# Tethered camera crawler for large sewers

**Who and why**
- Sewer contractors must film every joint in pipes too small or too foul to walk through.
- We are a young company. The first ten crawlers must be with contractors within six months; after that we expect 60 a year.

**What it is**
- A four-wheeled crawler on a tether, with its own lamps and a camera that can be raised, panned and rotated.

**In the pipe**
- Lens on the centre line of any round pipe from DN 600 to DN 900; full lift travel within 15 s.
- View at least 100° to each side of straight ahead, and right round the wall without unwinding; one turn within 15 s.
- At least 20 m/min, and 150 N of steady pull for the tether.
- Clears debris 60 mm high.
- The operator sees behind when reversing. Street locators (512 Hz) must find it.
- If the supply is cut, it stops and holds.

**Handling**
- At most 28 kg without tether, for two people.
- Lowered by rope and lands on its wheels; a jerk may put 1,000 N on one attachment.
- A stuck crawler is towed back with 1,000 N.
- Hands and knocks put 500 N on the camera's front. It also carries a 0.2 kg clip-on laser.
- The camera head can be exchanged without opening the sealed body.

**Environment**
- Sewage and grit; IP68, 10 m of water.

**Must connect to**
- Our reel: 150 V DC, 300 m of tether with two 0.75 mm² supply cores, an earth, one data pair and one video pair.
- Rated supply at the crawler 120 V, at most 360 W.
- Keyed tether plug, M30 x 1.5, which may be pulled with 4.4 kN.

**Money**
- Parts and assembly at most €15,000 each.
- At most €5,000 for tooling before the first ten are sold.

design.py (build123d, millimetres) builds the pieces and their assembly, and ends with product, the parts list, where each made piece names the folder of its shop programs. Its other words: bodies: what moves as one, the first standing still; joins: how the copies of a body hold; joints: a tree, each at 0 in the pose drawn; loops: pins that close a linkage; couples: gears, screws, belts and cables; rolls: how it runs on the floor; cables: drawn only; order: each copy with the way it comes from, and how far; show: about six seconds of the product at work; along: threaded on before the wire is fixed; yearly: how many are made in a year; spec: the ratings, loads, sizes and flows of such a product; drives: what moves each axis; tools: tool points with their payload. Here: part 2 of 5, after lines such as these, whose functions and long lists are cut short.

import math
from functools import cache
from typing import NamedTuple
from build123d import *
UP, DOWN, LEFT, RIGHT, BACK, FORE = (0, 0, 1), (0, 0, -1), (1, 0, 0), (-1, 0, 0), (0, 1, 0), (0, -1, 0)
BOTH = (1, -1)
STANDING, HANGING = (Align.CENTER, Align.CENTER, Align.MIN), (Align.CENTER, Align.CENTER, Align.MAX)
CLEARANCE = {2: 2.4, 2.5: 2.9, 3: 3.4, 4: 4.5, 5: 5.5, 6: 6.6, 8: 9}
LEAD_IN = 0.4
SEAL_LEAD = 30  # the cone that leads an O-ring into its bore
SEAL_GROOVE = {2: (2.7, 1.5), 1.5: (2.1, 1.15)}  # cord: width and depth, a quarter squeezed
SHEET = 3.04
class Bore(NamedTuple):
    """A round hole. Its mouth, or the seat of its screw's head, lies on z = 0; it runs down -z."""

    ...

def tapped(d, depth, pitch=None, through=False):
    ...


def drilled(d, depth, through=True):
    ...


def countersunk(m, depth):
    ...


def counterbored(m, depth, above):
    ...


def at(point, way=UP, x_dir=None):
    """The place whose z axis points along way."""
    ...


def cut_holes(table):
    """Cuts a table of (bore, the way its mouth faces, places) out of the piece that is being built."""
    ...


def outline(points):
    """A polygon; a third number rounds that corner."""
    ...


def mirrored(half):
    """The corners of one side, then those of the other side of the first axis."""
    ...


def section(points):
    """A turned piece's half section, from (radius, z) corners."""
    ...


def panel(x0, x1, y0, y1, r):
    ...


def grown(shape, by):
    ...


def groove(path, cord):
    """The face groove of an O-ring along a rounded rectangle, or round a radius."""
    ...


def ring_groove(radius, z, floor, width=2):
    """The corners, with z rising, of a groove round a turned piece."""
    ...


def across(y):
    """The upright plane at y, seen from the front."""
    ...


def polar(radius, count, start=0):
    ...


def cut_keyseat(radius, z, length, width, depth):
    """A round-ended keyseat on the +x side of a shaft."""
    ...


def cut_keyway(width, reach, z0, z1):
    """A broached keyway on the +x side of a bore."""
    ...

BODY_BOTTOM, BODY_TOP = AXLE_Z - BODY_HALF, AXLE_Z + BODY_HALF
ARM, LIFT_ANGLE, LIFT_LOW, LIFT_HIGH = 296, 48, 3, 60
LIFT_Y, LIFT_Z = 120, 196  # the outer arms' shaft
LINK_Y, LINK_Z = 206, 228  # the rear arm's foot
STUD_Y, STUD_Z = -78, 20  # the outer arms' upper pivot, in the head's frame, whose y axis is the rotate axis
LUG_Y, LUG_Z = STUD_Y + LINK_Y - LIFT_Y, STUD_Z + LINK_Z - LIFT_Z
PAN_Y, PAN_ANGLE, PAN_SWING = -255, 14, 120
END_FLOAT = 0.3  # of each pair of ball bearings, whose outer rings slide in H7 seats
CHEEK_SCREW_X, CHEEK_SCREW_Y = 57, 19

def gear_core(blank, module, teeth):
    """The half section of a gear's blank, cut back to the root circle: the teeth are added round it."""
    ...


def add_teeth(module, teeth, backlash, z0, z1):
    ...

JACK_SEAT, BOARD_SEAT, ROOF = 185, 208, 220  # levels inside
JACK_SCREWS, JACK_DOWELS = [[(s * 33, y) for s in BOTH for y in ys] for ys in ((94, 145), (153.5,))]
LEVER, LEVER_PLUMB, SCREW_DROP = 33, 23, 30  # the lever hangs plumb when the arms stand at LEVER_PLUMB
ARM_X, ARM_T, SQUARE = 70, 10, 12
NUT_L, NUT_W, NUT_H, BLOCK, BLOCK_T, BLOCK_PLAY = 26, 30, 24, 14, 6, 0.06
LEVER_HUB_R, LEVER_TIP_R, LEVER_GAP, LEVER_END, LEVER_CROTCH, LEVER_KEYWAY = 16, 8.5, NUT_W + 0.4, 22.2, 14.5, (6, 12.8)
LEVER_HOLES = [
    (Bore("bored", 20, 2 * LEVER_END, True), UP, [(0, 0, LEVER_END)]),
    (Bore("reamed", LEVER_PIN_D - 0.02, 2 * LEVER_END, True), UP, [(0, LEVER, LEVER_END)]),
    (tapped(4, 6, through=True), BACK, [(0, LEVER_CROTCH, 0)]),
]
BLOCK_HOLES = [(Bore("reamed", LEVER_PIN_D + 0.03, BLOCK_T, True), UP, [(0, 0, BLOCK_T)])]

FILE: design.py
def lever_pin(lift):
    """Where the lever's pins stand at an angle of the arms: behind the shaft, and above the screw."""
    swing = math.radians(LEVER_PLUMB - lift)
    return LEVER * math.sin(swing), SCREW_DROP - LEVER * math.cos(swing)


def make_lift_lever():
    lean = math.asin((LEVER_HUB_R - LEVER_TIP_R) / LEVER)  # the flanks touch both circles
    flanks = [(s * r * math.cos(lean), y + r * math.sin(lean)) for s, r, y in ((1, LEVER_HUB_R, 0), (1, LEVER_TIP_R, LEVER), (-1, LEVER_TIP_R, LEVER), (-1, LEVER_HUB_R, 0))]
    with BuildPart() as lever:
        with BuildSketch():
            Circle(LEVER_HUB_R)
            Polygon(*flanks, align=None)
            with Locations((0, LEVER)):
                Circle(LEVER_TIP_R)
        extrude(amount=LEVER_END, both=True)
        with Locations((0, LEVER_CROTCH)):
            Box(2 * LEVER_HUB_R, LEVER, LEVER_GAP, align=(Align.CENTER, Align.MIN, Align.CENTER), mode=Mode.SUBTRACT)
        cut_keyway(*LEVER_KEYWAY, -LEVER_END, LEVER_END)
        cut_holes(LEVER_HOLES)
    return lever.part


def make_slide_block():
    with BuildPart() as block:
        with BuildSketch():
            RectangleRounded(BLOCK - BLOCK_PLAY, BLOCK - BLOCK_PLAY, 1)
        extrude(amount=BLOCK_T)
        cut_holes(BLOCK_HOLES)
    return block.part


# The lead screw's frame: z runs rearward from under the lift shaft. Its thread is Tr 14 x 3, ISO 2904, in lithium EP2 grease.
SCREW_Z, SCREW_FRONT, SCREW_REAR, COLLAR_R, COLLAR_END, THREAD_FROM, THREAD_TO = LIFT_Z - SCREW_DROP, -51, 35, 9.5, -34.5, -30, 25
LEAD, FLANKS_ANGLE, SCREW_TIP, SCREW_ROOT, SCREW_LAND, NUT_TIP, NUT_ROOT, NUT_LAND = 3, 30, 7, 5.25, 1.05, 5.5, 7.25, 1
FRONT_BEARING, REAR_BEARING = (15, 32, 9), (10, 30, 9)  # 7002 and 7200, face to face
SCREW_SEATS, SCREW_NECK, COLLAR_Z = (7.506, 5.005), 5.2, SCREW_FRONT + FRONT_BEARING[2]
SCREW_KEYWAY, RUN_OUT_Z = (3, 5.4), COLLAR_Z + 3.5  # for the key of the motor's shaft, DIN 6885; the slotting tool runs out in a cross hole
SCREW_SECTION = [(0, SCREW_FRONT), (7.1, SCREW_FRONT), (SCREW_SEATS[0], SCREW_FRONT + 0.4), (SCREW_SEATS[0], COLLAR_Z), (COLLAR_R, COLLAR_Z), (COLLAR_R, COLLAR_END), (SCREW_NECK, COLLAR_END), (SCREW_NECK, THREAD_FROM),
                 (SCREW_TIP, THREAD_FROM), (SCREW_TIP, THREAD_TO), (SCREW_SEATS[1], THREAD_TO), (SCREW_SEATS[1], SCREW_REAR - 0.4), (4.6, SCREW_REAR), (0, SCREW_REAR)]
SCREW_HOLES = [(Bore("reamed", 8.02, 14.5), DOWN, [(0, 0, SCREW_FRONT)]), (drilled(4, 7), LEFT, [(COLLAR_R, 0, RUN_OUT_Z)])]
NUT_Y, NUT_MOUTH = lever_pin(LIFT_ANGLE)[0], 0.8
NUT_PHASE = round((LEAD / 2 - NUT_Y) % LEAD, 2)  # where the nut's groove crosses +x


def helix_turns(root, tip, land, start, end, phase=0):
    """A trapezoidal groove, turn by turn, that is land wide at the radius root."""
    mouth = tip + math.copysign(0.3, tip - root)
    half = land / 2 + abs(mouth - root) * math.tan(math.radians(FLANKS_ANGLE / 2))
    gap = Face(Wire.make_polygon([(root, 0, -land / 2), (mouth, 0, -half), (mouth, 0, half), (root, 0, land / 2)]))
    turn = Solid.sweep(gap, Wire([Edge.make_helix(LEAD, LEAD, root)]), is_frenet=True)
    for k in range(math.floor((start - phase - half) / LEAD), math.ceil((end - phase + half) / LEAD)):
        yield Pos(0, 0, phase + k * LEAD) * turn


def make_lead_screw():
    with BuildPart() as thread:
        with Locations(Pos(0, 0, THREAD_FROM) * Rot(0, 0, 90)):
            Cylinder(SCREW_TIP, THREAD_TO - THREAD_FROM, align=STANDING)
        for turn in helix_turns(SCREW_ROOT, SCREW_TIP, SCREW_LAND, THREAD_FROM, THREAD_TO):
            add(turn, mode=Mode.SUBTRACT, clean=False)
    with BuildPart() as spindle:
        revolve(section([p for p in SCREW_SECTION if p[0] != SCREW_TIP]), Axis.Z)
        cut_holes(SCREW_HOLES)
        cut_keyway(*SCREW_KEYWAY, SCREW_FRONT, RUN_OUT_Z)
        add(thread.part, clean=False)
    return spindle.part


def make_lift_nut():
    with BuildPart() as nut:
        Box(NUT_H, NUT_W, NUT_L)
        with Locations(*[(0, s * (NUT_W - BLOCK_T) / 2) for s in BOTH]):
            Box(NUT_H, BLOCK_T, BLOCK, mode=Mode.SUBTRACT)
        with Locations(Rot(0, 0, 90)):
            Cylinder(NUT_TIP, NUT_L, mode=Mode.SUBTRACT)
        chamfer(nut.edges().filter_by(GeomType.CIRCLE), NUT_MOUTH)
        for turn in helix_turns(NUT_ROOT, NUT_TIP, NUT_LAND, -NUT_L / 2, NUT_L / 2, NUT_PHASE):
            add(turn, mode=Mode.SUBTRACT, clean=False)
    return nut.part


# The lift housing is centred on the screw's axis; y is the screw's z. The nut slides on the floor of its well, whose front wall stops the lift at 62 degrees.
CASE_X, CASE_EARS, CASE_KEEL, CASE_BOTTOM, CASE_TOP, CASE_WAIST, CASE_REAR = 27, 39, 12, -14, JACK_SEAT - SCREW_Z, 7, SCREW_REAR + 2.5
CASE_WELL, CASE_FLOOR = (-23, 23, -33.8, SCREW_REAR - REAR_BEARING[2], 7), -NUT_H / 2 - 0.1
CASE_GAP, LIFT_PLATE_T, POT_SCREW_Z = 17, 6, 1
LIFT_PLATE_SCREWS = [(s * x, z) for x, z in ((17.5, 13.5), (20.5, -9)) for s in BOTH]
LIFT_HOUSING_HOLES = [
    (drilled(25, CASE_REAR - SCREW_FRONT), FORE, [(0, SCREW_FRONT, 0)]),
    (Bore("bored", REAR_BEARING[1] - 0.01, SCREW_REAR - SCREW_FRONT), FORE, [(0, SCREW_FRONT, 0)]),
    (Bore("milled", REAR_BEARING[1] + 0.6, CASE_WELL[3] + 0.5 - SCREW_FRONT), FORE, [(0, SCREW_FRONT, 0)]),
    (Bore("bored", FRONT_BEARING[1] - 0.01, FRONT_BEARING[2] + END_FLOAT), FORE, [(0, SCREW_FRONT, 0)]),
    (tapped(4, 11.5), FORE, [(x, SCREW_FRONT, z) for x, z in LIFT_PLATE_SCREWS]),
    (drilled(CLEARANCE[5], CASE_TOP - CASE_WAIST), UP, [(x, y - LIFT_Y, CASE_TOP) for x, y in JACK_SCREWS]),
    (Bore("reamed", 4.03, CASE_TOP - CASE_WAIST, True), UP, [(x, y - LIFT_Y, CASE_TOP) for x, y in JACK_DOWELS]),
    (tapped(3, CASE_X - CASE_WELL[1], through=True), RIGHT, [(-CASE_X, 0, POT_SCREW_Z)]),
]


def make_lift_housing():
    end_view = [(CASE_KEEL, -CASE_TOP), (CASE_KEEL, CASE_BOTTOM), (CASE_X, CASE_BOTTOM), (CASE_X, CASE_WAIST), (CASE_EARS, CASE_WAIST), (CASE_EARS, CASE_TOP)]
    with BuildPart() as housing:
        extrude(across(CASE_REAR) * outline(end_view + [(-x, z) for x, z in reversed(end_view)]), amount=CASE_REAR - SCREW_FRONT)
        with Locations((0, 0, CASE_WAIST)):
            Box(2 * CASE_EARS, 2 * CASE_GAP, CASE_TOP, align=STANDING, mode=Mode.SUBTRACT)  # room for the potentiometer
        extrude(Plane.XY.offset(CASE_FLOOR) * panel(*CASE_WELL), amount=CASE_TOP - CASE_FLOOR, mode=Mode.SUBTRACT)
        cut_holes(LIFT_HOUSING_HOLES)
    return housing.part


LIFT_MOTOR_SCREWS = polar(14, 4, 45)
LIFT_PLATE_VIEW = [(8, -CASE_TOP, 6), (CASE_X, CASE_BOTTOM + 1, 3), (CASE_X, CASE_TOP, 6)]
LIFT_PLATE_HOLES = [
    (Bore("bored", 22.1, LIFT_PLATE_T, True), DOWN, [(0, 0, 0)]),
    (countersunk(3, LIFT_PLATE_T), UP, [(x, y, LIFT_PLATE_T) for x, y in LIFT_MOTOR_SCREWS]),
    (drilled(CLEARANCE[4], LIFT_PLATE_T), UP, [(x, y, LIFT_PLATE_T) for x, y in LIFT_PLATE_SCREWS]),
]


def make_lift_motor_plate():
    with BuildPart() as plate:
        extrude(outline(LIFT_PLATE_VIEW + [(-x, *rest) for x, *rest in reversed(LIFT_PLATE_VIEW)]), amount=LIFT_PLATE_T)
        cut_holes(LIFT_PLATE_HOLES)
    return plate.part


# ---------------------------------------------------------------- arms

LUG_X, LUG_T, LINK_X, CHANNEL_X = 23, 10.8, 22, 11  # a lug, and its bush's flange, fill the 12 mm shoulder of a pivot screw
ARM_W, ARM_EYE, ARM_PAD, PAD_LONG, ARM_EDGE, LINK_EDGE = 28, 18, 6, 52, 2, 1.5
ARM_RELIEF, ARM_RELIEF_DEEP = (36, ARM - PAD_LONG - 8, -9.6, 9.6, 9.6), 6.5  # on the inner face
ARM_HOLES = [
    (Bore("milled", 14, ARM_T + ARM_PAD - LUG_T), UP, [(ARM, 0, ARM_T)]),
    (Bore("reamed", 10, LUG_T, True), DOWN, [(ARM, 0, -ARM_PAD)]),
    (drilled(SQUARE, ARM_T), UP, [(0, 0, ARM_T)]),
]
ARM_VIEW = mirrored([(-ARM_EYE + 1, ARM_EYE - 1, ARM_EYE - 2), (22, ARM_EYE - 1, 40), (50, ARM_W / 2, 40), (ARM - PAD_LONG - 14, ARM_W / 2, 40), (ARM - PAD_LONG + 10, ARM_EYE, 40), (ARM + ARM_EYE, ARM_EYE, ARM_EYE - 1)])


def make_outer_arm():
    with BuildPart() as arm:
        extrude(Plane.XY.offset(-ARM_PAD) * outline(ARM_VIEW), amount=ARM_T + ARM_PAD)
        chamfer(arm.edges().group_by(Axis.Z)[-1], ARM_EDGE)
        with Locations((ARM - PAD_LONG, 0, 0)):
            Box(ARM, 3 * ARM_EYE, ARM_PAD, align=(Align.MAX, Align.CENTER, Align.MAX), mode=Mode.SUBTRACT)
        extrude(panel(*ARM_RELIEF), amount=ARM_RELIEF_DEEP, mode=Mode.SUBTRACT)
        cut_holes(ARM_HOLES)
        with BuildSketch():
            Rectangle(SQUARE, SQUARE)
        extrude(amount=ARM_T, mode=Mode.SUBTRACT)
    return arm.part


# The rear arm's frame: x along it, y toward its back, z across. Its belly is raised to lie over the deck.
LINK_VIEW = [(-16, -16, 15), (14, -16, 12), (26, -2, 10), (ARM + 12, -12.5, 11), (ARM + 12, 11, 11), (150, 24, 300), (40, 27, 80), (-16, 15, 14)]
CHANNEL = [(-40, 14, 40), (-40, 170, 18), (-40, ARM + 40, 13), (ARM - 50, ARM + 40, 40)]  # from, to, floor; open through at both ends
BELLY_FROM, BELLY_TO, BELLY_X = 34, ARM - 20, 16  # between the pivots the channel is wider
KEEPERS = [(100, 0), (225, -5)]  # the arm cable's plugs pass behind them
LINK_HOLES = [
    *[(tapped(6, LINK_X - CHANNEL_X, through=True), (0, 0, s), [(x, 0, s * LINK_X) for x in (0, ARM)]) for s in BOTH],
    (Bore("reamed", 3.98, 2 * LINK_X, True), UP, [(x, y, LINK_X) for x, y in KEEPERS]),
]


def make_rear_arm():
    with BuildPart() as arm:
        extrude(outline(LINK_VIEW), amount=LINK_X, both=True)
        chamfer(arm.faces().filter_by(Axis.Z).edges(), LINK_EDGE)
        for start, end, floor in CHANNEL:
            extrude(across(floor) * panel(start, end, -CHANNEL_X, CHANNEL_X, 7), amount=70, mode=Mode.SUBTRACT)
        for _, end, floor in CHANNEL[1:3]:
            extrude(across(floor) * panel(BELLY_FROM, min(end, BELLY_TO), -BELLY_X, BELLY_X, 7), amount=70, mode=Mode.SUBTRACT)
        cut_holes(LINK_HOLES)
    return arm.part


# The cheek's frame: z outward from its inner face, x along the robot, y up from the rear arm's pivot.
CHEEK_BASE, BARREL_Y, BARREL_R, CHEEK_R, CHEEK_STEP, CHEEK_W, CHEEK_SEAT = BODY_TOP - LINK_Z, -22, 31, 22, 25, 43, 205 - LINK_Z
CHEEK_HOLLOW, CHEEK_HOLLOW_TOP = (-24, 24, 3.5, 26.5, 7), -17  # from below
CHEEK_HOLES = [
    (Bore("milled", 14, CHEEK_W - LUG_T), UP, [(0, 0, CHEEK_W)]),
    (Bore("reamed", 10, LUG_T, True), DOWN, [(0, 0, 0)]),
    (tapped(5, 10), UP, [(0, BARREL_Y, CHEEK_W)]),
    (counterbored(6, CHEEK_SEAT - CHEEK_BASE, 35), BACK, [(s * CHEEK_SCREW_Y, CHEEK_SEAT, CHEEK_SCREW_X - LUG_X) for s in BOTH]),
]


def make_pivot_cheek():
    with BuildPart() as cheek:
        with BuildSketch():
            with Locations((0, BARREL_Y)):
                Circle(BARREL_R)
                Rectangle(2 * BARREL_R, BARREL_Y - CHEEK_BASE, align=(Align.CENTER, Align.MAX))
        extrude(amount=CHEEK_W)
        lean = math.asin((BARREL_R - CHEEK_R) / -BARREL_Y)  # the lug's flanks touch both circles
        flanks = [(s * r * math.cos(lean), y + r * math.sin(lean)) for s, r, y in ((1, BARREL_R, BARREL_Y), (1, CHEEK_R, 0), (-1, CHEEK_R, 0), (-1, BARREL_R, BARREL_Y))]
        with BuildSketch():
            Circle(CHEEK_R)
            Polygon(*flanks, align=None)
        extrude(amount=CHEEK_STEP)
        extrude(across(CHEEK_HOLLOW_TOP) * panel(*CHEEK_HOLLOW), amount=CHEEK_HOLLOW_TOP - CHEEK_BASE, mode=Mode.SUBTRACT)
        cut_holes(CHEEK_HOLES)
    return cheek.part


CAP_T = 4
CAP_SECTION = [(0, 0), (BARREL_R - 0.5, 0), (BARREL_R - 0.5, CAP_T - 2), (BARREL_R - 2.5, CAP_T), (0, CAP_T)]
CAP_HOLES = [(countersunk(5, CAP_T), UP, [(0, 0, CAP_T)])]


def make_pivot_cap():
    with BuildPart() as cap:
        revolve(section(CAP_SECTION), Axis.Z)
        cut_holes(CAP_HOLES)
    return cap.part


# ---------------------------------------------------------------- carrier and rotate joint, in the head's frame

CARRIER_X, CARRIER_H, CARRIER_FRONT, CARRIER_REAR, CARRIER_WAIST, WAIST_Y = 45, 48, -112, -33, LUG_X + LUG_T, -58
TOWER_Y, TOWER_Z, LUG_R = -78, 66, 13
LUG_PLAY = 0.2  # on each side of the rear arm, to the flange of the lug's bush
LUG_INNER = LUG_X + LUG_PLAY
ROOM, ROOM_END = (-25.5, 25.5, -38, 38, 25.5), -41
ROOM_SEAL = grown(ROOM, 3)
UPPER_SCREWS, LOWER_SCREWS, NOSE_DOWELS = [[(s * x, z) for s in BOTH] for x, z in ((35, 10), (35, -14), (37, -2))]  # the screws go in from behind: the fork covers the front
YOKE_Y, YOKE_SCREW_X, YOKE_WIRE_X = -101, 7.5, 20
BRIDGE_SCREWS, RISER = [(s * 28, -54) for s in BOTH], (-17.5, 17.5, -64, -42, 11)
RISER_Y, RISER_FOOT, RISER_SEAL = (RISER[2] + RISER[3]) / 2, 30, grown(RISER, 2.8)
LOWER_SEAT, UPPER_SEAT = -99, -66
FLANKS, FLANK_X = [(LOWER_SEAT, -20, -60, 4, 8), (UPPER_SEAT, -20, -60, 37, 8)], 29  # cut back behind the flange and round the studs
STUD_THREAD = 12
PORT, PORT_T, PORT_VALVE_Z = (-23, 23, -17, 29, 10), 5, -4  # the head board goes in, and is plugged, from behind
PORT_SEAL, PORT_SCREWS = grown(PORT, 2.2), [(s * x, z) for x, z in ((11.5, 36.5), (24, -26)) for s in BOTH]
CARRIER_HOLES = [
    *[(drilled(CLEARANCE[4], seat - CARRIER_FRONT), FORE, [(x, CARRIER_FRONT, z) for x, z in screws]) for screws, seat in ((UPPER_SCREWS, UPPER_SEAT), (LOWER_SCREWS, LOWER_SEAT))],
    (Bore("reamed", 3.98, 6), FORE, [(x, CARRIER_FRONT, z) for x, z in NOSE_DOWELS]),
    *[row for s in BOTH for row in (
        (tapped(10, STUD_THREAD + 1.5, 1), (s, 0, 0), [(s * CARRIER_X, STUD_Y, STUD_Z)]),
        (Bore("reamed", 10, CARRIER_WAIST - LUG_INNER, True), (s, 0, 0), [(s * CARRIER_WAIST, LUG_Y, LUG_Z)]),
        (tapped(4, 7.2), (0, 0, s), [(a * YOKE_SCREW_X, YOKE_Y, s * CARRIER_H) for a in BOTH]),
        (drilled(5, 26, False), (0, 0, s), [(a * YOKE_WIRE_X, YOKE_Y, s * CARRIER_H) for a in BOTH]),
    )],
    (tapped(5, 11.5), UP, [(x, y, TOWER_Z) for x, y in BRIDGE_SCREWS]),
    (tapped(3, 5.8), BACK, [(x, CARRIER_REAR, z) for x, z in PORT_SCREWS]),
    (tapped(16, 13, 1.5, True), BACK, [(0, CARRIER_REAR, LUG_Z)]),
]


def make_carrier():
    tip = LUG_Y + LUG_R
    side_view = [(CARRIER_FRONT, -CARRIER_H), (CARRIER_REAR, -CARRIER_H, 14), (CARRIER_REAR, LUG_Z - LUG_R, 7), (tip, LUG_Z - LUG_R, LUG_R - 1), (tip, TOWER_Z, LUG_R - 1),
                 (TOWER_Y, TOWER_Z), (TOWER_Y, CARRIER_H), (CARRIER_FRONT, CARRIER_H)]
    end_view = [(-CARRIER_X, -CARRIER_H, 19), (CARRIER_X, -CARRIER_H, 19), (CARRIER_X, TOWER_Z), (-CARRIER_X, TOWER_Z)]
    plan = [(CARRIER_X, CARRIER_FRONT), (CARRIER_X, WAIST_Y), (CARRIER_WAIST, WAIST_Y), (CARRIER_WAIST, tip), (LUG_INNER, tip), (LUG_INNER, CARRIER_REAR)]
    with BuildPart() as carrier:
        extrude(Plane.YZ * outline(side_view), amount=CARRIER_X, both=True)
        extrude(across(tip) * outline(end_view), amount=tip - CARRIER_FRONT, mode=Mode.INTERSECT)
        extrude(outline(plan + [(-x, y) for x, y in reversed(plan)]), amount=TOWER_Z, both=True, mode=Mode.INTERSECT)
        extrude(across(ROOM_END) * panel(*ROOM), amount=ROOM_END - CARRIER_FRONT, mode=Mode.SUBTRACT)
        extrude(across(CARRIER_REAR) * panel(*PORT), amount=CARRIER_REAR - ROOM_END, mode=Mode.SUBTRACT)
        extrude(Plane.XY.offset(RISER_FOOT) * panel(*RISER), amount=TOWER_Z - RISER_FOOT, mode=Mode.SUBTRACT)
        for s in BOTH:
            for flank in FLANKS:
                extrude(Plane.YZ.offset(s * FLANK_X) * panel(*flank), amount=s * CARRIER_X, mode=Mode.SUBTRACT)
        cut_holes(CARRIER_HOLES)
    return carrier.part


# The carrier cover's frame: z runs rearward from the carrier's back, y is up. The sealed sockets shut the head off from the body, so it has a fill valve of its own.
CARRIER_COVER_VIEW = [(FLANK_X, -31, 5), (FLANK_X, 24, 6), (15, 41, 4)]
CARRIER_COVER_HOLES = [(countersunk(3, PORT_T), UP, [(x, y, PORT_T) for x, y in PORT_SCREWS]), (tapped(10, PORT_T, 1, True), UP, [(0, PORT_VALVE_Z, PORT_T)])]


def make_carrier_cover():
    with BuildPart() as cover:
        extrude(outline(CARRIER_COVER_VIEW + [(-x, *rest) for x, *rest in reversed(CARRIER_COVER_VIEW)]), amount=PORT_T)
        extrude(groove(PORT_SEAL, 1.5), amount=SEAL_GROOVE[1.5][1], mode=Mode.SUBTRACT)
        cut_holes(CARRIER_COVER_HOLES)
    return cover.part


STUD_L, STUD_FLATS, STUD_FLATS_L = ARM_X - ARM_PAD - 1 - CARRIER_X, 19, 7
STUD_SECTION = [(0, -STUD_THREAD), (4.3, -STUD_THREAD), (5, 0.7 - STUD_THREAD), (5, -2), (4.3, -2), (4.3, 0), (11, 0), (11, STUD_L - 0.5), (10.5, STUD_L), (0, STUD_L)]
STUD_HOLES = [(tapped(6, 13), UP, [(0, 0, STUD_L)])]


def make_pivot_stud():
    with BuildPart() as stud:
        revolve(section(STUD_SECTION), Axis.Z)
        with Locations(*[(s * (STUD_FLATS / 2 + 2), 0, STUD_L) for s in BOTH]):
            Box(4, 22, STUD_FLATS_L, align=HANGING, mode=Mode.SUBTRACT)  # spanner flats
        cut_holes(STUD_HOLES)
    return stud.part


# Pieces on the rotate axis: z runs rearward and equals the head's y; y is up.
NOSE_R, NOSE_FRONT, NOSE_FLOOR = 45, -147, -125
ROTATE_BEARING, ROTATE_BEARING_Z, ROTATE_SEAL, ROTATE_SEAL_Z = (30, 55, 10), -138, (35, 47), NOSE_FRONT + 1.5  # the seal goes into the cap from behind, and the fill presses it onto a lip
ROTATE_BEARING_END, RING_GAP_R = ROTATE_BEARING_Z + ROTATE_BEARING[2], 22
RECESS_FLOOR = ROTATE_BEARING_Z + 0.1  # the bearing stands proud, so that the cap closes its split outer ring
BEARING_CAP_R, BEARING_CAP_SEAL_R, BEARING_CAP_SCREWS = 41, 30.3, polar(35, 8)
PINION_TEETH, ROTATE_TEETH, SMALL_BACKLASH = 18, 34, 0.08  # module 1
ROTATE_MOTOR_Y = -(PINION_TEETH + ROTATE_TEETH) / 2
POSTS, BOARD_POSTS = [(s * x, y) for x, y in ((16, -26), (14, 27)) for s in BOTH], [(18.5, -6), (-18.5, -6), (0, 24)]
NOSE_SECTION = [(BEARING_CAP_R + LEAD_IN, NOSE_FRONT), (NOSE_R - 2, NOSE_FRONT), (NOSE_R, NOSE_FRONT + 2), (NOSE_R, CARRIER_FRONT), (RING_GAP_R, CARRIER_FRONT), (RING_GAP_R, ROTATE_BEARING_END),
                (27.5, ROTATE_BEARING_END), (27.5, RECESS_FLOOR + LEAD_IN), (27.5 + LEAD_IN, RECESS_FLOOR), (BEARING_CAP_R, RECESS_FLOOR), (BEARING_CAP_R, NOSE_FRONT + LEAD_IN)]
NOSE_HOLES = [
    (tapped(4, 10.5), UP, [(x, y, CARRIER_FRONT) for x, y in UPPER_SCREWS + LOWER_SCREWS]),
    (Bore("reamed", 4.03, 7), UP, [(x, y, CARRIER_FRONT) for x, y in NOSE_DOWELS]),
    (tapped(4, 8), DOWN, [(x, y, RECESS_FLOOR) for x, y in BEARING_CAP_SCREWS]),
    (tapped(3, 7), UP, [(x, y, NOSE_FLOOR) for x, y in POSTS]),
]


def make_rotate_housing():
    with BuildPart() as housing:
        revolve(section(NOSE_SECTION), Axis.Z)
        extrude(Plane.XY.offset(NOSE_FLOOR) * panel(*ROOM), amount=CARRIER_FRONT - NOSE_FLOOR, mode=Mode.SUBTRACT)
        extrude(Plane.XY.offset(CARRIER_FRONT) * groove(ROOM_SEAL, 2), amount=-SEAL_GROOVE[2][1], mode=Mode.SUBTRACT)
        extrude(Plane.XY.offset(RECESS_FLOOR) * groove(BEARING_CAP_SEAL_R, 1.5), amount=SEAL_GROOVE[1.5][1], mode=Mode.SUBTRACT)
        cut_holes(NOSE_HOLES)
    return housing.part


CAP_LIP_R = 19
BEARING_CAP_SECTION = [(CAP_LIP_R, NOSE_FRONT), (BEARING_CAP_R - 0.5, NOSE_FRONT), (BEARING_CAP_R - 0.03, NOSE_FRONT + 0.5), (BEARING_CAP_R - 0.03, ROTATE_BEARING_Z - 0.5), (BEARING_CAP_R - 0.5, ROTATE_BEARING_Z),
                       (ROTATE_SEAL[1] / 2 + LEAD_IN, ROTATE_BEARING_Z), (ROTATE_SEAL[1] / 2, ROTATE_BEARING_Z - 0.8), (ROTATE_SEAL[1] / 2, ROTATE_SEAL_Z), (CAP_LIP_R, ROTATE_SEAL_Z)]
BEARING_CAP_HOLES = [(countersunk(4, ROTATE_BEARING_Z - NOSE_FRONT), DOWN, [(x, y, NOSE_FRONT) for x, y in BEARING_CAP_SCREWS])]


def make_bearing_cap():
    with BuildPart() as cap:
        revolve(section(BEARING_CAP_SECTION), Axis.Z)
        cut_holes(BEARING_CAP_HOLES)
    return cap.part


FORK_REAR, FLANGE_R, FLANGE_Z, FLANGE_T = -150, 29, -152, 4
FLANGE_SCREWS = [(a * 12, b * 20) for a in BOTH for b in BOTH]
ROTATE_GEAR_END, ROTATE_SHAFT_END, ROTATE_KEY = -117, -113, (-121.5, 6)
ROTATE_LAND_R, ROTATE_SEAT_R, ROTATE_NOSE_R, SHAFT_HOLLOW_R, SHAFT_HOLLOW_END = ROTATE_SEAL[0] / 2, 15.004, 9.99, 11, -132
ROTATE_SHAFT_SECTION = [(SHAFT_HOLLOW_R + 0.5, FLANGE_Z), (FLANGE_R - 0.5, FLANGE_Z), (FLANGE_R - 0.05, FLANGE_Z + 0.5), (FLANGE_R - 0.05, FLANGE_Z + FLANGE_T), (ROTATE_LAND_R, FLANGE_Z + FLANGE_T),
                        (ROTATE_LAND_R, ROTATE_BEARING_Z - 1), (17, ROTATE_BEARING_Z), (ROTATE_SEAT_R, ROTATE_BEARING_Z), (ROTATE_SEAT_R, ROTATE_BEARING_END - 0.7), (14.5, ROTATE_BEARING_END - 0.2),
                        (ROTATE_NOSE_R, ROTATE_BEARING_END - 0.2), (ROTATE_NOSE_R, ROTATE_GEAR_END), (9.5, ROTATE_GEAR_END), (9.5, ROTATE_GEAR_END + 1.3), (ROTATE_NOSE_R, ROTATE_GEAR_END + 1.3), (ROTATE_NOSE_R, ROTATE_SHAFT_END - 0.5),
                        (9.5, ROTATE_SHAFT_END), (4.4, ROTATE_SHAFT_END), (4, ROTATE_SHAFT_END - 0.4), (4, SHAFT_HOLLOW_END), (SHAFT_HOLLOW_R, SHAFT_HOLLOW_END), (SHAFT_HOLLOW_R, FLANGE_Z + 0.5)]
ROTATE_SHAFT_HOLES = [(countersunk(4, FLANGE_T), UP, [(x, y, FLANGE_Z + FLANGE_T) for x, y in FLANGE_SCREWS])]


def make_rotate_shaft():
    with BuildPart() as shaft:
        revolve(section(ROTATE_SHAFT_SECTION), Axis.Z)
        cut_keyseat(10, *ROTATE_KEY, 3, 1.8)
        cut_holes(ROTATE_SHAFT_HOLES)
    return shaft.part


ROTATE_RIM, ROTATE_KEYWAY = (-123.5, -120), (3, 11.4)
ROTATE_GEAR_SECTION = [(10.3, NOSE_FLOOR), (13, NOSE_FLOOR), (13, ROTATE_RIM[0]), (ROTATE_TEETH / 2 + 1, ROTATE_RIM[0]), (ROTATE_TEETH / 2 + 1, ROTATE_RIM[1]), (15, ROTATE_RIM[1]), (15, ROTATE_GEAR_END),
                       (10.3, ROTATE_GEAR_END), (10, ROTATE_GEAR_END - 0.3), (10, NOSE_FLOOR + 0.3)]
MAGNET_AT, INDEX_AT, INDEX_TIP, INDEX_L = (-8.8, -8.8), (-11, -11), ROTATE_GEAR_END + 2, 25  # the magnet passes the index sensor when the camera is upright
ROTATE_GEAR_HOLES = [(drilled(3.1, 2, False), UP, [(*MAGNET_AT, ROTATE_GEAR_END)])]


def make_rotate_gear():
    with BuildPart() as gear:
        revolve(gear_core(ROTATE_GEAR_SECTION, 1, ROTATE_TEETH), Axis.Z)
        cut_keyway(*ROTATE_KEYWAY, NOSE_FLOOR, ROTATE_GEAR_END)
        cut_holes(ROTATE_GEAR_HOLES)
        add_teeth(1, ROTATE_TEETH, SMALL_BACKLASH, *ROTATE_RIM)
    return gear.part


POST_L, BOARD_POST_L = 27, 25
ROTATE_PLATE_Z, ROTATE_PLATE = NOSE_FLOOR + POST_L, grown(ROOM, -0.5)
HEAD_MOTOR_SCREWS, SLIP_RING_SCREWS, WIRE_NOTCHES = polar(8.5, 3, 90), [(9.5, 0), (-9.5, 0)], [(s * 25, 8) for s in BOTH]
ROTATE_PLATE_HOLES = [
    (drilled(9.1, SHEET), UP, [(0, ROTATE_MOTOR_Y, SHEET)]),
    (drilled(12.6, SHEET), UP, [(0, 0, SHEET)]),
    (drilled(CLEARANCE[2], SHEET), UP, [(x, ROTATE_MOTOR_Y - y, SHEET) for x, y in HEAD_MOTOR_SCREWS]),
    (drilled(CLEARANCE[3], SHEET), UP, [(x, y, SHEET) for x, y in POSTS]),
    (tapped(2.5, SHEET, through=True), UP, [(x, y, SHEET) for x, y in SLIP_RING_SCREWS]),
    (tapped(3, SHEET, through=True), UP, [(x, y, SHEET) for x, y in BOARD_POSTS]),
    (tapped(5, SHEET, 0.5, True), UP, [(*INDEX_AT, SHEET)]),
]


def make_rotate_motor_plate():
    with BuildPart() as plate:
        with BuildSketch():
            add(panel(*ROTATE_PLATE))
            with Locations(*WIRE_NOTCHES):
                Circle(9, mode=Mode.SUBTRACT)
        extrude(amount=SHEET)
        cut_holes(ROTATE_PLATE_HOLES)
    return plate.part


# The slip clutch of both head motors; z runs from the motor's face. Its screw seats on the hub, which squeezes three disc springs in series by 0.66: 205 N, for a slip at 0.5 N m.
# A sleeve carries hub and pinion, so that the motor's shaft gives torque only.
CLUTCH_Z, CLUTCH_FACE, LINING, CLUTCH_SCREW_Z, CLUTCH_R = 4, 16, 0.8, 8.5, 6.32
PINION_FLOOR, PINION_RIM, SPRING_FREE, SPRING_FITTED, SPRINGS = 21.3, (24.8, 28.8), 0.7, 0.48, 3
THRUST_PLATE_T, CLUTCH_HEX, SLEEVE_R, SLEEVE_BORE, SLEEVE_END = 0.91, 4.4, 10.5, 12.7, 22
HEX_FOOT, CLUTCH_END = PINION_FLOOR - 0.5, PINION_FLOOR + THRUST_PLATE_T + SPRINGS * SPRING_FITTED
CLUTCH_SECTION = [(0, CLUTCH_Z), (6, CLUTCH_Z), (CLUTCH_R, CLUTCH_Z + 0.3), (CLUTCH_R, CLUTCH_FACE), (3.48, CLUTCH_FACE), (3.48, HEX_FOOT - 0.3), (3.2, HEX_FOOT), (2.6, HEX_FOOT), (2.6, CLUTCH_END), (0, CLUTCH_END)]
CLUTCH_HOLES = [(Bore("reamed", 4.02, 8.3), DOWN, [(0, 0, CLUTCH_Z)]), (tapped(3, 6.5), UP, [(0, 0, CLUTCH_END)]), (tapped(3, 5.5, through=True), LEFT, [(CLUTCH_R, 0, CLUTCH_SCREW_Z)])]
PINION_SECTION = [(3.8, CLUTCH_FACE + LINING), (CLUTCH_R, CLUTCH_FACE + LINING), (CLUTCH_R, PINION_RIM[0]), (PINION_TEETH / 2 + 1, PINION_RIM[0]), (PINION_TEETH / 2 + 1, PINION_RIM[1]), (5.25, PINION_RIM[1]),
                  (5.25, PINION_FLOOR), (3.5, PINION_FLOOR), (3.5, CLUTCH_FACE + LINING + 0.3)]
SLEEVE_SECTION = [(6.65, SHEET), (SLEEVE_R, SHEET), (SLEEVE_R, SLEEVE_END), (6.65, SLEEVE_END), (SLEEVE_BORE / 2, SLEEVE_END - 0.3), (SLEEVE_BORE / 2, SHEET + 0.3)]
SLEEVE_HOLES = [(drilled(2.2, SLEEVE_END - SHEET), UP, [(x, y, SLEEVE_END) for x, y in HEAD_MOTOR_SCREWS])]


def make_clutch_hub():
    with BuildPart() as hub:
        revolve(section(CLUTCH_SECTION), Axis.Z)
        with BuildSketch(Plane.XY.offset(HEX_FOOT)):
            Circle(CLUTCH_R)
            RegularPolygon(CLUTCH_HEX / 2, 6, major_radius=False, mode=Mode.SUBTRACT)
        extrude(amount=CLUTCH_END - HEX_FOOT, mode=Mode.SUBTRACT)
        cut_holes(CLUTCH_HOLES)
    return hub.part


def make_clutch_plate():
    """It turns with the hub, so that no slip reaches the springs or their screw."""
    with BuildPart() as plate:
        Cylinder(5, THRUST_PLATE_T, align=STANDING)
        cut_socket(CLUTCH_HEX + 0.2, THRUST_PLATE_T, THRUST_PLATE_T)
    return plate.part


def make_clutch_sleeve():
    with BuildPart() as sleeve:
        revolve(section(SLEEVE_SECTION), Axis.Z)
        cut_holes(SLEEVE_HOLES)
    return sleeve.part


def make_clutch_pinion():
    with BuildPart() as pinion:
        revolve(gear_core(PINION_SECTION, 1, PINION_TEETH), Axis.Z)
        add_teeth(1, PINION_TEETH, SMALL_BACKLASH, *PINION_RIM)
    return pinion.part


# ---------------------------------------------------------------- fork, in the head's frame

FORK_X, FORK_TOP, PRONG_X, PRONG_H, PRONG_TIP, TIP_R, CROTCH_Y = 42.5, 46, 32.7, 27.5, -285, 23, -194
PAN_TEETH, PAN_IDLER_TEETH, PAN_GEAR_X, PAN_GEAR_W = 28, 30, FORK_X + 0.3, 3  # module 1
PAN_IDLER_YS = [PAN_Y + (PAN_TEETH + PAN_IDLER_TEETH) / 2 + k * PAN_IDLER_TEETH for k in range(2)]
PAN_MOTOR_Y = PAN_IDLER_YS[1] + (PAN_IDLER_TEETH + PINION_TEETH) / 2
PAN_MOTOR_X = PAN_GEAR_X + PAN_GEAR_W - PINION_RIM[1]
MOTOR_POCKET, PAN_PLATE_SCREW_Z = (PAN_MOTOR_Y - 12, PAN_MOTOR_Y + 12, -18, 18, 9), 14.5
HOLLOW, HOLLOW_DEEP = (PAN_Y - 17.5, PAN_MOTOR_Y + 15, -18, 18, 12), 3.8  # in the red covers
HOLLOW_SEAL = grown(HOLLOW, 2)

PRONG_SCREWS = [(y, s * 24) for y in (-164, -205) for s in BOTH] + [(-280.5, 0)]
PRONG_NOSE = [(PRONG_TIP, TIP_R - 0.5, TIP_R - 2)]
WIRE_PORT, FLANGE_SEAL_R, PAN_BEARING_X = 24, 15.25, FORK_X - 5
PAN_SEAL_BORE, PAN_SEAL_MOUTH = 14, 15  # a cone leads each axle's O-ring into its bore
FORK_BOARD, FORK_BOARD_X, FORK_BOARD_SCREWS = (-192, -161, -10.5, 10.5, 3.5), 35, [(-188.5, s * 7) for s in BOTH]  # under the right cover
PAN_INDEX_AT, PAN_INDEX = (13, 10), (5, 8.5)  # behind and above the pan axis: a Hall switch in the right prong finds the camera's magnet when it looks ahead
FORK_HOLES = [
    (Bore("bored", 2 * FLANGE_R, FORK_REAR - FLANGE_Z), BACK, [(0, FORK_REAR, 0)]),
    (Bore("milled", WIRE_PORT, FLANGE_Z - PAN_MOTOR_Y - 4), BACK, [(0, FLANGE_Z, 0)]),
    (tapped(4, 7.2), BACK, [(x, FLANGE_Z, z) for x, z in FLANGE_SCREWS]),
    (Bore("milled", 23, 6, True), LEFT, [(PAN_MOTOR_X, PAN_MOTOR_Y, 0)]),
    (tapped(2.5, 6, through=True), LEFT, [(PAN_MOTOR_X, PAN_MOTOR_Y, s * PAN_PLATE_SCREW_Z) for s in BOTH]),
    (Bore("reamed", 3.98, 6.5), LEFT, [(FORK_X, y, 0) for y in PAN_IDLER_YS]),
    (tapped(2, 5.2), RIGHT, [(-FORK_BOARD_X, y, z) for y, z in FORK_BOARD_SCREWS]),
    (Bore("milled", PAN_INDEX[0] + 0.1, PAN_INDEX[1]), RIGHT, [(-FORK_X, PAN_Y + PAN_INDEX_AT[0], PAN_INDEX_AT[1])]),
    *[row for s in BOTH for row in (
        (Bore("reamed", PAN_SEAL_BORE, FORK_X - PRONG_X, True), (s, 0, 0), [(s * FORK_X, PAN_Y, 0)]),
        (Bore("bored", 19.01, FORK_X - PAN_BEARING_X), (s, 0, 0), [(s * FORK_X, PAN_Y, 0)]),  # H7: the outer ring slides
        (tapped(2.5, 5.2), (s, 0, 0), [(s * FORK_X, y, z) for y, z in PRONG_SCREWS]),
    )],
]


def fork_end_view():
    with BuildSketch() as view:
        with BuildLine():
            for s in BOTH:
                ThreePointArc((-FORK_X, s * PRONG_H), (0, s * FORK_TOP), (FORK_X, s * PRONG_H))
                Line((s * FORK_X, -PRONG_H), (s * FORK_X, PRONG_H))
        make_face()
    return view.sketch


def make_fork():
    side_view = mirrored([*PRONG_NOSE, (-212, PRONG_H, 60), (-200, PRONG_H, 8), (-178, FORK_TOP + 1, 12), (FORK_REAR, FORK_TOP + 1)])
    with BuildPart() as fork:
        extrude(across(FORK_REAR) * fork_end_view(), amount=FORK_REAR - PRONG_TIP, dir=FORE)
        extrude(Plane.YZ * outline(side_view), amount=FORK_X, both=True, mode=Mode.INTERSECT)
        extrude(panel(-PRONG_X, PRONG_X, PRONG_TIP - 20, CROTCH_Y, 10), amount=FORK_TOP, both=True, mode=Mode.SUBTRACT)
        extrude(Plane.YZ.offset(PAN_MOTOR_X) * panel(*MOTOR_POCKET), amount=FORK_X, mode=Mode.SUBTRACT)
        extrude(Plane.YZ.offset(PAN_MOTOR_X - 6) * panel(*MOTOR_POCKET), amount=-2 * FORK_X, mode=Mode.SUBTRACT)
        for s in BOTH:
            extrude(Plane.YZ.offset(s * FORK_X) * groove(HOLLOW_SEAL, 1.5), amount=-s * SEAL_GROOVE[1.5][1], mode=Mode.SUBTRACT)
            with Locations(at((s * PAN_BEARING_X, PAN_Y, 0), (-s, 0, 0))):
                Cone(PAN_SEAL_MOUTH / 2, 0, PAN_SEAL_MOUTH / 2 / math.tan(math.radians(SEAL_LEAD)), align=STANDING, mode=Mode.SUBTRACT)
        extrude(Plane.YZ.offset(-FORK_BOARD_X) * panel(*grown(FORK_BOARD, 0.5)), amount=-FORK_X, mode=Mode.SUBTRACT)
        cut_holes(FORK_HOLES)
        extrude(across(FLANGE_Z) * groove(FLANGE_SEAL_R, 1.5), amount=SEAL_GROOVE[1.5][1], mode=Mode.SUBTRACT)
    return fork.part


# The red cover's frame: z outward from the prong, x is the head's y.
RED_T, RED_EDGE, RED_NOSE, RED_CREASE, RED_SEAT = 8.5, 4, 4.2, -260, 4.1
RED_HOLES = [(Bore("drilled", CLEARANCE[2.5], RED_SEAT + 0.4, True, head=6.4, sunk=True, above=RED_T - RED_SEAT - 0.4), UP, [(y, z, RED_SEAT + 0.4) for y, z in PRONG_SCREWS])]


def make_fork_cover():
    with BuildPart() as cover:
        with BuildSketch(Plane.YZ.offset(PRONG_TIP)):
            with BuildLine():
                ThreePointArc((-PRONG_H, RED_EDGE), (0, RED_T), (PRONG_H, RED_EDGE))
                Polyline((PRONG_H, RED_EDGE), (PRONG_H, 0), (-PRONG_H, 0), (-PRONG_H, RED_EDGE))
            make_face()
        extrude(amount=FORK_REAR - PRONG_TIP)
        extrude(outline(mirrored([*PRONG_NOSE, (-212, PRONG_H, 60), (FORK_REAR, PRONG_H, 4)])), amount=RED_T, mode=Mode.INTERSECT)
        extrude(Plane.XZ * outline([(PRONG_TIP, RED_NOSE), (RED_CREASE, RED_T), (PRONG_TIP, RED_T)]), amount=PRONG_H, both=True, mode=Mode.SUBTRACT)
        extrude(panel(*HOLLOW), amount=HOLLOW_DEEP, mode=Mode.SUBTRACT)
        cut_holes(RED_HOLES)
    return cover.part


PAN_PLATE = (-11.8, 11.8, -17.8, 17.8, 9)
PAN_PLATE_HOLES = [
    (drilled(9.1, SHEET), UP, [(0, 0, SHEET)]),
    (drilled(CLEARANCE[2], SHEET), UP, [(y, x, SHEET) for x, y in HEAD_MOTOR_SCREWS]),
    (drilled(CLEARANCE[2.5], SHEET), UP, [(0, s * PAN_PLATE_SCREW_Z, SHEET) for s in BOTH]),
]


def make_pan_motor_plate():
    with BuildPart() as plate:
        extrude(panel(*PAN_PLATE), amount=SHEET)
        cut_holes(PAN_PLATE_HOLES)
    return plate.part


# Each pan axle is centred in the camera by a ground spigot, 11 H7/h6, and held by M10 x 1 with an O-ring in the relief
CAMERA_X, AXLE_FOOT, AXLE_NECK, AXLE_SEAL = 32, 20, (27, 4.3), (35, 5.8)  # level and radius
PAN_SPIGOT_D, PAN_SPIGOT_Z, PAN_LAND_R, PAN_JOURNAL_R = 11, 29, 6.9, 5.002
PAN_SPIGOT_R = PAN_SPIGOT_D / 2 - 0.005
PAN_HEX, KEY_HEX, KEY_HEX_FOOT, PAN_WASHER_T = 8, 6, FORK_X - 7, 0.5
HEX_OF_AXLE, DRIVE_AXLE_END = PAN_HEX - 0.08, PAN_GEAR_X + PAN_GEAR_W


def pan_axle_outside(end):
    level, neck = AXLE_NECK
    return [(neck, AXLE_FOOT), (5, AXLE_FOOT + 0.7), (5, level), (neck, level), (neck, PAN_SPIGOT_Z), (5.2, PAN_SPIGOT_Z), (PAN_SPIGOT_R, PAN_SPIGOT_Z + 0.3), (PAN_SPIGOT_R, CAMERA_X),
            (PAN_LAND_R, CAMERA_X), *ring_groove(PAN_LAND_R, *AXLE_SEAL), (PAN_LAND_R, PAN_BEARING_X - 0.4), (6.3, PAN_BEARING_X - 0.4), (6.3, PAN_BEARING_X),
            (PAN_JOURNAL_R, PAN_BEARING_X), (PAN_JOURNAL_R, end - 0.3), (4.7, end)]


DRIVE_AXLE_SECTION = [(0, AXLE_FOOT), *pan_axle_outside(DRIVE_AXLE_END), (0, DRIVE_AXLE_END)]
WIRE_AXLE_SECTION = [(3.4, AXLE_FOOT), *pan_axle_outside(FORK_X), (3.6, FORK_X), (KEY_HEX / 2, FORK_X - 0.6), (KEY_HEX / 2, AXLE_FOOT + 0.4)]  # the leads' plugs pass this bore


def make_pan_drive_axle():
    with BuildPart() as axle:
        revolve(section(DRIVE_AXLE_SECTION), Axis.Z)
        with BuildSketch(Plane.XY.offset(PAN_GEAR_X)):
            Circle(6)
            RegularPolygon(HEX_OF_AXLE / 2, 6, major_radius=False, mode=Mode.SUBTRACT)  # takes the spanner, and then the gear
        extrude(amount=PAN_GEAR_W, mode=Mode.SUBTRACT)
    return axle.part


def make_pan_wire_axle():
    with BuildPart() as axle:
        revolve(section(WIRE_AXLE_SECTION), Axis.Z)
        cut_socket(KEY_HEX, FORK_X, FORK_X - KEY_HEX_FOOT)
    return axle.part


def flat_gear_section(teeth, bore):
    return [(bore / 2 + 0.2, 0), (teeth / 2 + 1, 0), (teeth / 2 + 1, PAN_GEAR_W), (bore / 2 + 0.2, PAN_GEAR_W), (bore / 2, PAN_GEAR_W - 0.2), (bore / 2, 0.2)]


PAN_IDLER_BORE = 4.03
PAN_GEAR_SECTION, PAN_IDLER_SECTION = flat_gear_section(PAN_TEETH, PAN_HEX), flat_gear_section(PAN_IDLER_TEETH, PAN_IDLER_BORE)


def make_pan_gear():
    with BuildPart() as gear:
        revolve(gear_core(PAN_GEAR_SECTION, 1, PAN_TEETH), Axis.Z)
        cut_socket(PAN_HEX, PAN_GEAR_W, PAN_GEAR_W)
        add_teeth(1, PAN_TEETH, SMALL_BACKLASH, 0, PAN_GEAR_W)
    return gear.part


def make_pan_idler():
    with BuildPart() as gear:
        revolve(gear_core(PAN_IDLER_SECTION, 1, PAN_IDLER_TEETH), Axis.Z)
        add_teeth(1, PAN_IDLER_TEETH, SMALL_BACKLASH, 0, PAN_GEAR_W)
    return gear.part


# ---------------------------------------------------------------- camera: z looks out of the lens, x is the pan axis

CAMERA_R, RING_R, SNOUT_Z, LENS_Z, CAMERA_FLOOR, CAMERA_BORE = 45, 37, 44, 51, 36.5, 52
ZOOM_POCKET, ZOOM_POCKET_END = (-20, 20, -18, 18, 8), -32
RING_SCREWS, PLATE_SCREWS, ZOOM_SCREWS, LEDS = polar(33.2, 4, 45), polar(22.3, 2, 90), [(12.5, 12.5), (-12.5, -12.5)], polar(22.3, 12, 15)
WINDOW_D, GLASS_T, WINDOW_SEAL_R, LED_WIRE = 36, 3, 28.25, (-18, 0)
WINDOW_Z, PIPE_D, PIPE_HEAD = LENS_Z - 1.5 - GLASS_T, 5, (6.2, 1.6)  # the window and the light pipes are bonded into the lens ring from behind
PAN_MAGNET, PAN_MAGNET_AT = (4, 3), (-CAMERA_X, PAN_INDEX_AT[1], -PAN_INDEX_AT[0])  # potted 0.5 under the flat
GLASS_GAP, GLASS_GROOVE = 0.2, 0.95  # each lamp's glass rests on its O-ring alone
GLASS_ROOM = GLASS_T + GLASS_GAP
CAMERA_SECTION = [(0, -42), (CAMERA_R, -42, 34), (CAMERA_R, 10, 20), (RING_R, SNOUT_Z - 6), (RING_R, SNOUT_Z), (CAMERA_BORE / 2, SNOUT_Z), (CAMERA_BORE / 2, CAMERA_FLOOR), (0, CAMERA_FLOOR)]
CAMERA_HOLES = [
    (tapped(2.5, 6), UP, [(x, y, SNOUT_Z) for x, y in RING_SCREWS]),
    (tapped(2, 6.2), UP, [(x, y, CAMERA_FLOOR) for x, y in PLATE_SCREWS]),
    (Bore("milled", PAN_MAGNET[0] + 0.1, PAN_MAGNET[1] + 0.5), RIGHT, [PAN_MAGNET_AT]),
    *[(bore, (s, 0, 0), [(s * CAMERA_X, 0, 0)]) for s in BOTH for bore in (Bore("bored", PAN_SPIGOT_D, CAMERA_X - AXLE_NECK[0]), tapped(10, CAMERA_X - ZOOM_POCKET[1], 1, True))],
]


def make_camera_housing():
    with BuildPart() as housing:
        revolve(section(CAMERA_SECTION), Axis.Z)
        Box(2 * CAMERA_X, 3 * CAMERA_R, 3 * CAMERA_R, mode=Mode.INTERSECT)
        extrude(Plane.XY.offset(ZOOM_POCKET_END) * panel(*ZOOM_POCKET), amount=SNOUT_Z - ZOOM_POCKET_END, mode=Mode.SUBTRACT)
        extrude(Plane.XY.offset(SNOUT_Z) * groove(WINDOW_SEAL_R, 1.5), amount=-SEAL_GROOVE[1.5][1], mode=Mode.SUBTRACT)
        cut_holes(CAMERA_HOLES)
    return housing.part


WINDOW_SEAT_R = WINDOW_D / 2 + 0.05
LENS_RING_SECTION = [(WINDOW_SEAT_R + LEAD_IN, SNOUT_Z), (RING_R, SNOUT_Z), (RING_R, LENS_Z, 0.8), (17.5, LENS_Z), (16.5, LENS_Z - 1), (16.5, WINDOW_Z + GLASS_T),
                     (WINDOW_SEAT_R, WINDOW_Z + GLASS_T), (WINDOW_SEAT_R, SNOUT_Z + LEAD_IN)]
LENS_RING_HOLES = [
    (countersunk(2.5, LENS_Z - SNOUT_Z), UP, [(x, y, LENS_Z) for x, y in RING_SCREWS]),
    (drilled(PIPE_D + 0.1, LENS_Z - SNOUT_Z), UP, [(x, y, LENS_Z) for x, y in LEDS]),
]


def make_lens_ring():
    with BuildPart() as ring:
        revolve(section(LENS_RING_SECTION), Axis.Z)
        cut_holes(LENS_RING_HOLES)
    return ring.part


LED_BOARD_R, LED_BOARD_BORE, ZOOM_BORE = 25.6, 30, 27
CAMERA_PLATE_HOLES = [
    (countersunk(2.5, SHEET), UP, [(x, y, SHEET) for x, y in ZOOM_SCREWS]),
    (drilled(CLEARANCE[2], SHEET), UP, [(x, y, SHEET) for x, y in PLATE_SCREWS]),
    (drilled(7, SHEET), UP, [(*LED_WIRE, SHEET)]),
]


def make_camera_plate():
    with BuildPart() as plate:
        with BuildSketch():
            Circle(LED_BOARD_R)
            Circle(ZOOM_BORE / 2, mode=Mode.SUBTRACT)
        extrude(amount=SHEET)
        cut_holes(CAMERA_PLATE_HOLES)
    return plate.part


HOOD_GAP = 0.6  # the hood's foot ends in the LED board's bore, clear of the camera plate, so that the lens ring seats on the housing alone
HOOD_FOOT, HOOD_BORE_R, HOOD_NECK_R, HOOD_R = CAMERA_FLOOR + SHEET + HOOD_GAP, ZOOM_BORE / 2 + 0.2, LED_BOARD_BORE / 2 - 0.3, WINDOW_D / 2 - 0.02
LENS_HOOD_SECTION = [(HOOD_BORE_R, HOOD_FOOT), (HOOD_NECK_R, HOOD_FOOT), (HOOD_NECK_R, SNOUT_Z - 0.5), (HOOD_R, SNOUT_Z - 0.5), (HOOD_R, WINDOW_Z - 0.3), (HOOD_R - 0.3, WINDOW_Z), (16.3, WINDOW_Z), (HOOD_BORE_R, SNOUT_Z - 0.3)]


def make_lens_hood():
    """A black tube from the LED board to the window, bonded into the window's seat: it keeps the ring's light from the lens."""
    with BuildPart() as hood:
        revolve(section(LENS_HOOD_SECTION), Axis.Z)
    return hood.part


# ---------------------------------------------------------------- lamps: z looks forward from the floor that carries the LED


class Lamp(NamedTuple):
    bezel: float  # outside diameter
    aperture: float
    thread: float  # fine, 1 mm
    glass: float
    cup: float  # the reflector's room
    deep: float


SMALL_LAMP, BIG_LAMP = Lamp(46, 32, 42, 40, 34, 16), Lamp(55, 42, 50, 48, 42, 18)
SKIRT = 9  # a bezel seats on the body's shoulder, which sets the squeeze of the glass's O-ring
SMALL_TAIL, STEM_D, STEM_L, STEM_SEAL_R, SPLAY = -13, 12, 8, 8.75, 12
SMALL_LAMP_AT = (31, -145, 66)  # the middle of a bezel's face, in the head's frame
BIG_LAMP_AT, BIG_TAIL, TUBE_Y, TUBE_D = (93, -73, 98), -76, -36, 18
SOCKET_MOUTH, SOCKET_FLOOR, LAMP_SCREW_X = 19.5, 3, 11.5  # a big lamp slides onto the tube, is aimed, and is locked by a set screw in its tail
TUBE_END_D, TUBE_COLLAR_D, LAMP_STEP_X, BRIDGE_STEP_X, TUBE_FUNNEL = 16, 20, 8, -16, 1.2  # the bores are stepped: each O-ring passes the openings loose, and meets its cone beyond them


def lamp_face(lamp):
    return lamp.deep + GLASS_T + 2


def cup_section(lamp):
    """From the thread's relief over the rim, with its O-ring step, down to the LED's floor."""
    r, cup, top = lamp.thread / 2, lamp.cup / 2, lamp.deep
    return [(r - 0.8, top - SKIRT), (r - 0.8, top - 7), (r, top - 7), (r, top - 0.7), (r - 0.6, top), (cup + 2, top), (cup + 2, top - GLASS_GROOVE), (cup, top - GLASS_GROOVE), (cup, 0)]


def bezel_section(lamp):
    r, bore, top, face = lamp.bezel / 2, lamp.thread / 2, lamp.deep, lamp_face(lamp)
    return [(bore, top - SKIRT), (r - 0.5, top - SKIRT), (r, top - SKIRT + 0.5), (r, face, 2), (lamp.aperture / 2 + 1.3, face), (lamp.aperture / 2, face - 1.3), (lamp.aperture / 2, top + GLASS_ROOM),
            (bore - 0.55, top + GLASS_ROOM), (bore - 0.55, top + 1), (bore, top + 1)]


SMALL_BODY_SECTION = [(2.5, SMALL_TAIL - STEM_L), (5.3, SMALL_TAIL - STEM_L), (STEM_D / 2, SMALL_TAIL - STEM_L + 0.7), (STEM_D / 2, SMALL_TAIL - 2), (5.3, SMALL_TAIL - 2), (5.3, SMALL_TAIL), (15, SMALL_TAIL),
                      (22, -2, 10), (22, SMALL_LAMP.deep - SKIRT), *cup_section(SMALL_LAMP), (2.5, 0)]
BIG_HOLLOW_D, BIG_HOLLOW_END = 28, -29  # the tail is open behind, to shed heat
BIG_BODY_SECTION = [(0, BIG_HOLLOW_END), (BIG_HOLLOW_D / 2, BIG_HOLLOW_END), (BIG_HOLLOW_D / 2, BIG_TAIL), (17, BIG_TAIL, 3), (22, -34, 60), (22, -1), (24, 2), (24, 5), (27, 6),
                    (27, BIG_LAMP.deep - SKIRT), *cup_section(BIG_LAMP), (0, 0)]
TUBE_AT = -(TUBE_Y - BIG_LAMP_AT[1] - lamp_face(BIG_LAMP))  # where the tube enters a big lamp
BIG_BODY_HOLES = [
    (drilled(5, 2 - TUBE_AT, False), UP, [(0, 0, 0)]),
    (Bore("milled", 24, 22 - SOCKET_MOUTH), LEFT, [(22, 0, TUBE_AT)]),
    (Bore("bored", TUBE_D, SOCKET_MOUTH - LAMP_STEP_X), LEFT, [(SOCKET_MOUTH, 0, TUBE_AT)]),
    (Bore("bored", TUBE_END_D, LAMP_STEP_X - SOCKET_FLOOR, funnel=TUBE_END_D + TUBE_FUNNEL), LEFT, [(LAMP_STEP_X, 0, TUBE_AT)]),
    (drilled(12, 2 * SOCKET_FLOOR, False), LEFT, [(SOCKET_FLOOR, 0, TUBE_AT)]),
    (tapped(4, 7, through=True), DOWN, [(LAMP_SCREW_X, 0, BIG_HOLLOW_END)]),
]
SMALL_BEZEL_SECTION, BIG_BEZEL_SECTION = bezel_section(SMALL_LAMP), bezel_section(BIG_LAMP)


def make_small_lamp_body():
    with BuildPart() as body:
        revolve(section(SMALL_BODY_SECTION), Axis.Z)
        extrude(Plane.XY.offset(SMALL_TAIL) * groove(STEM_SEAL_R, 1.5), amount=SEAL_GROOVE[1.5][1], mode=Mode.SUBTRACT)
    return body.part


def make_big_lamp_body():
    with BuildPart() as body:
        revolve(section(BIG_BODY_SECTION), Axis.Z)
        cut_holes(BIG_BODY_HOLES)
    return body.part
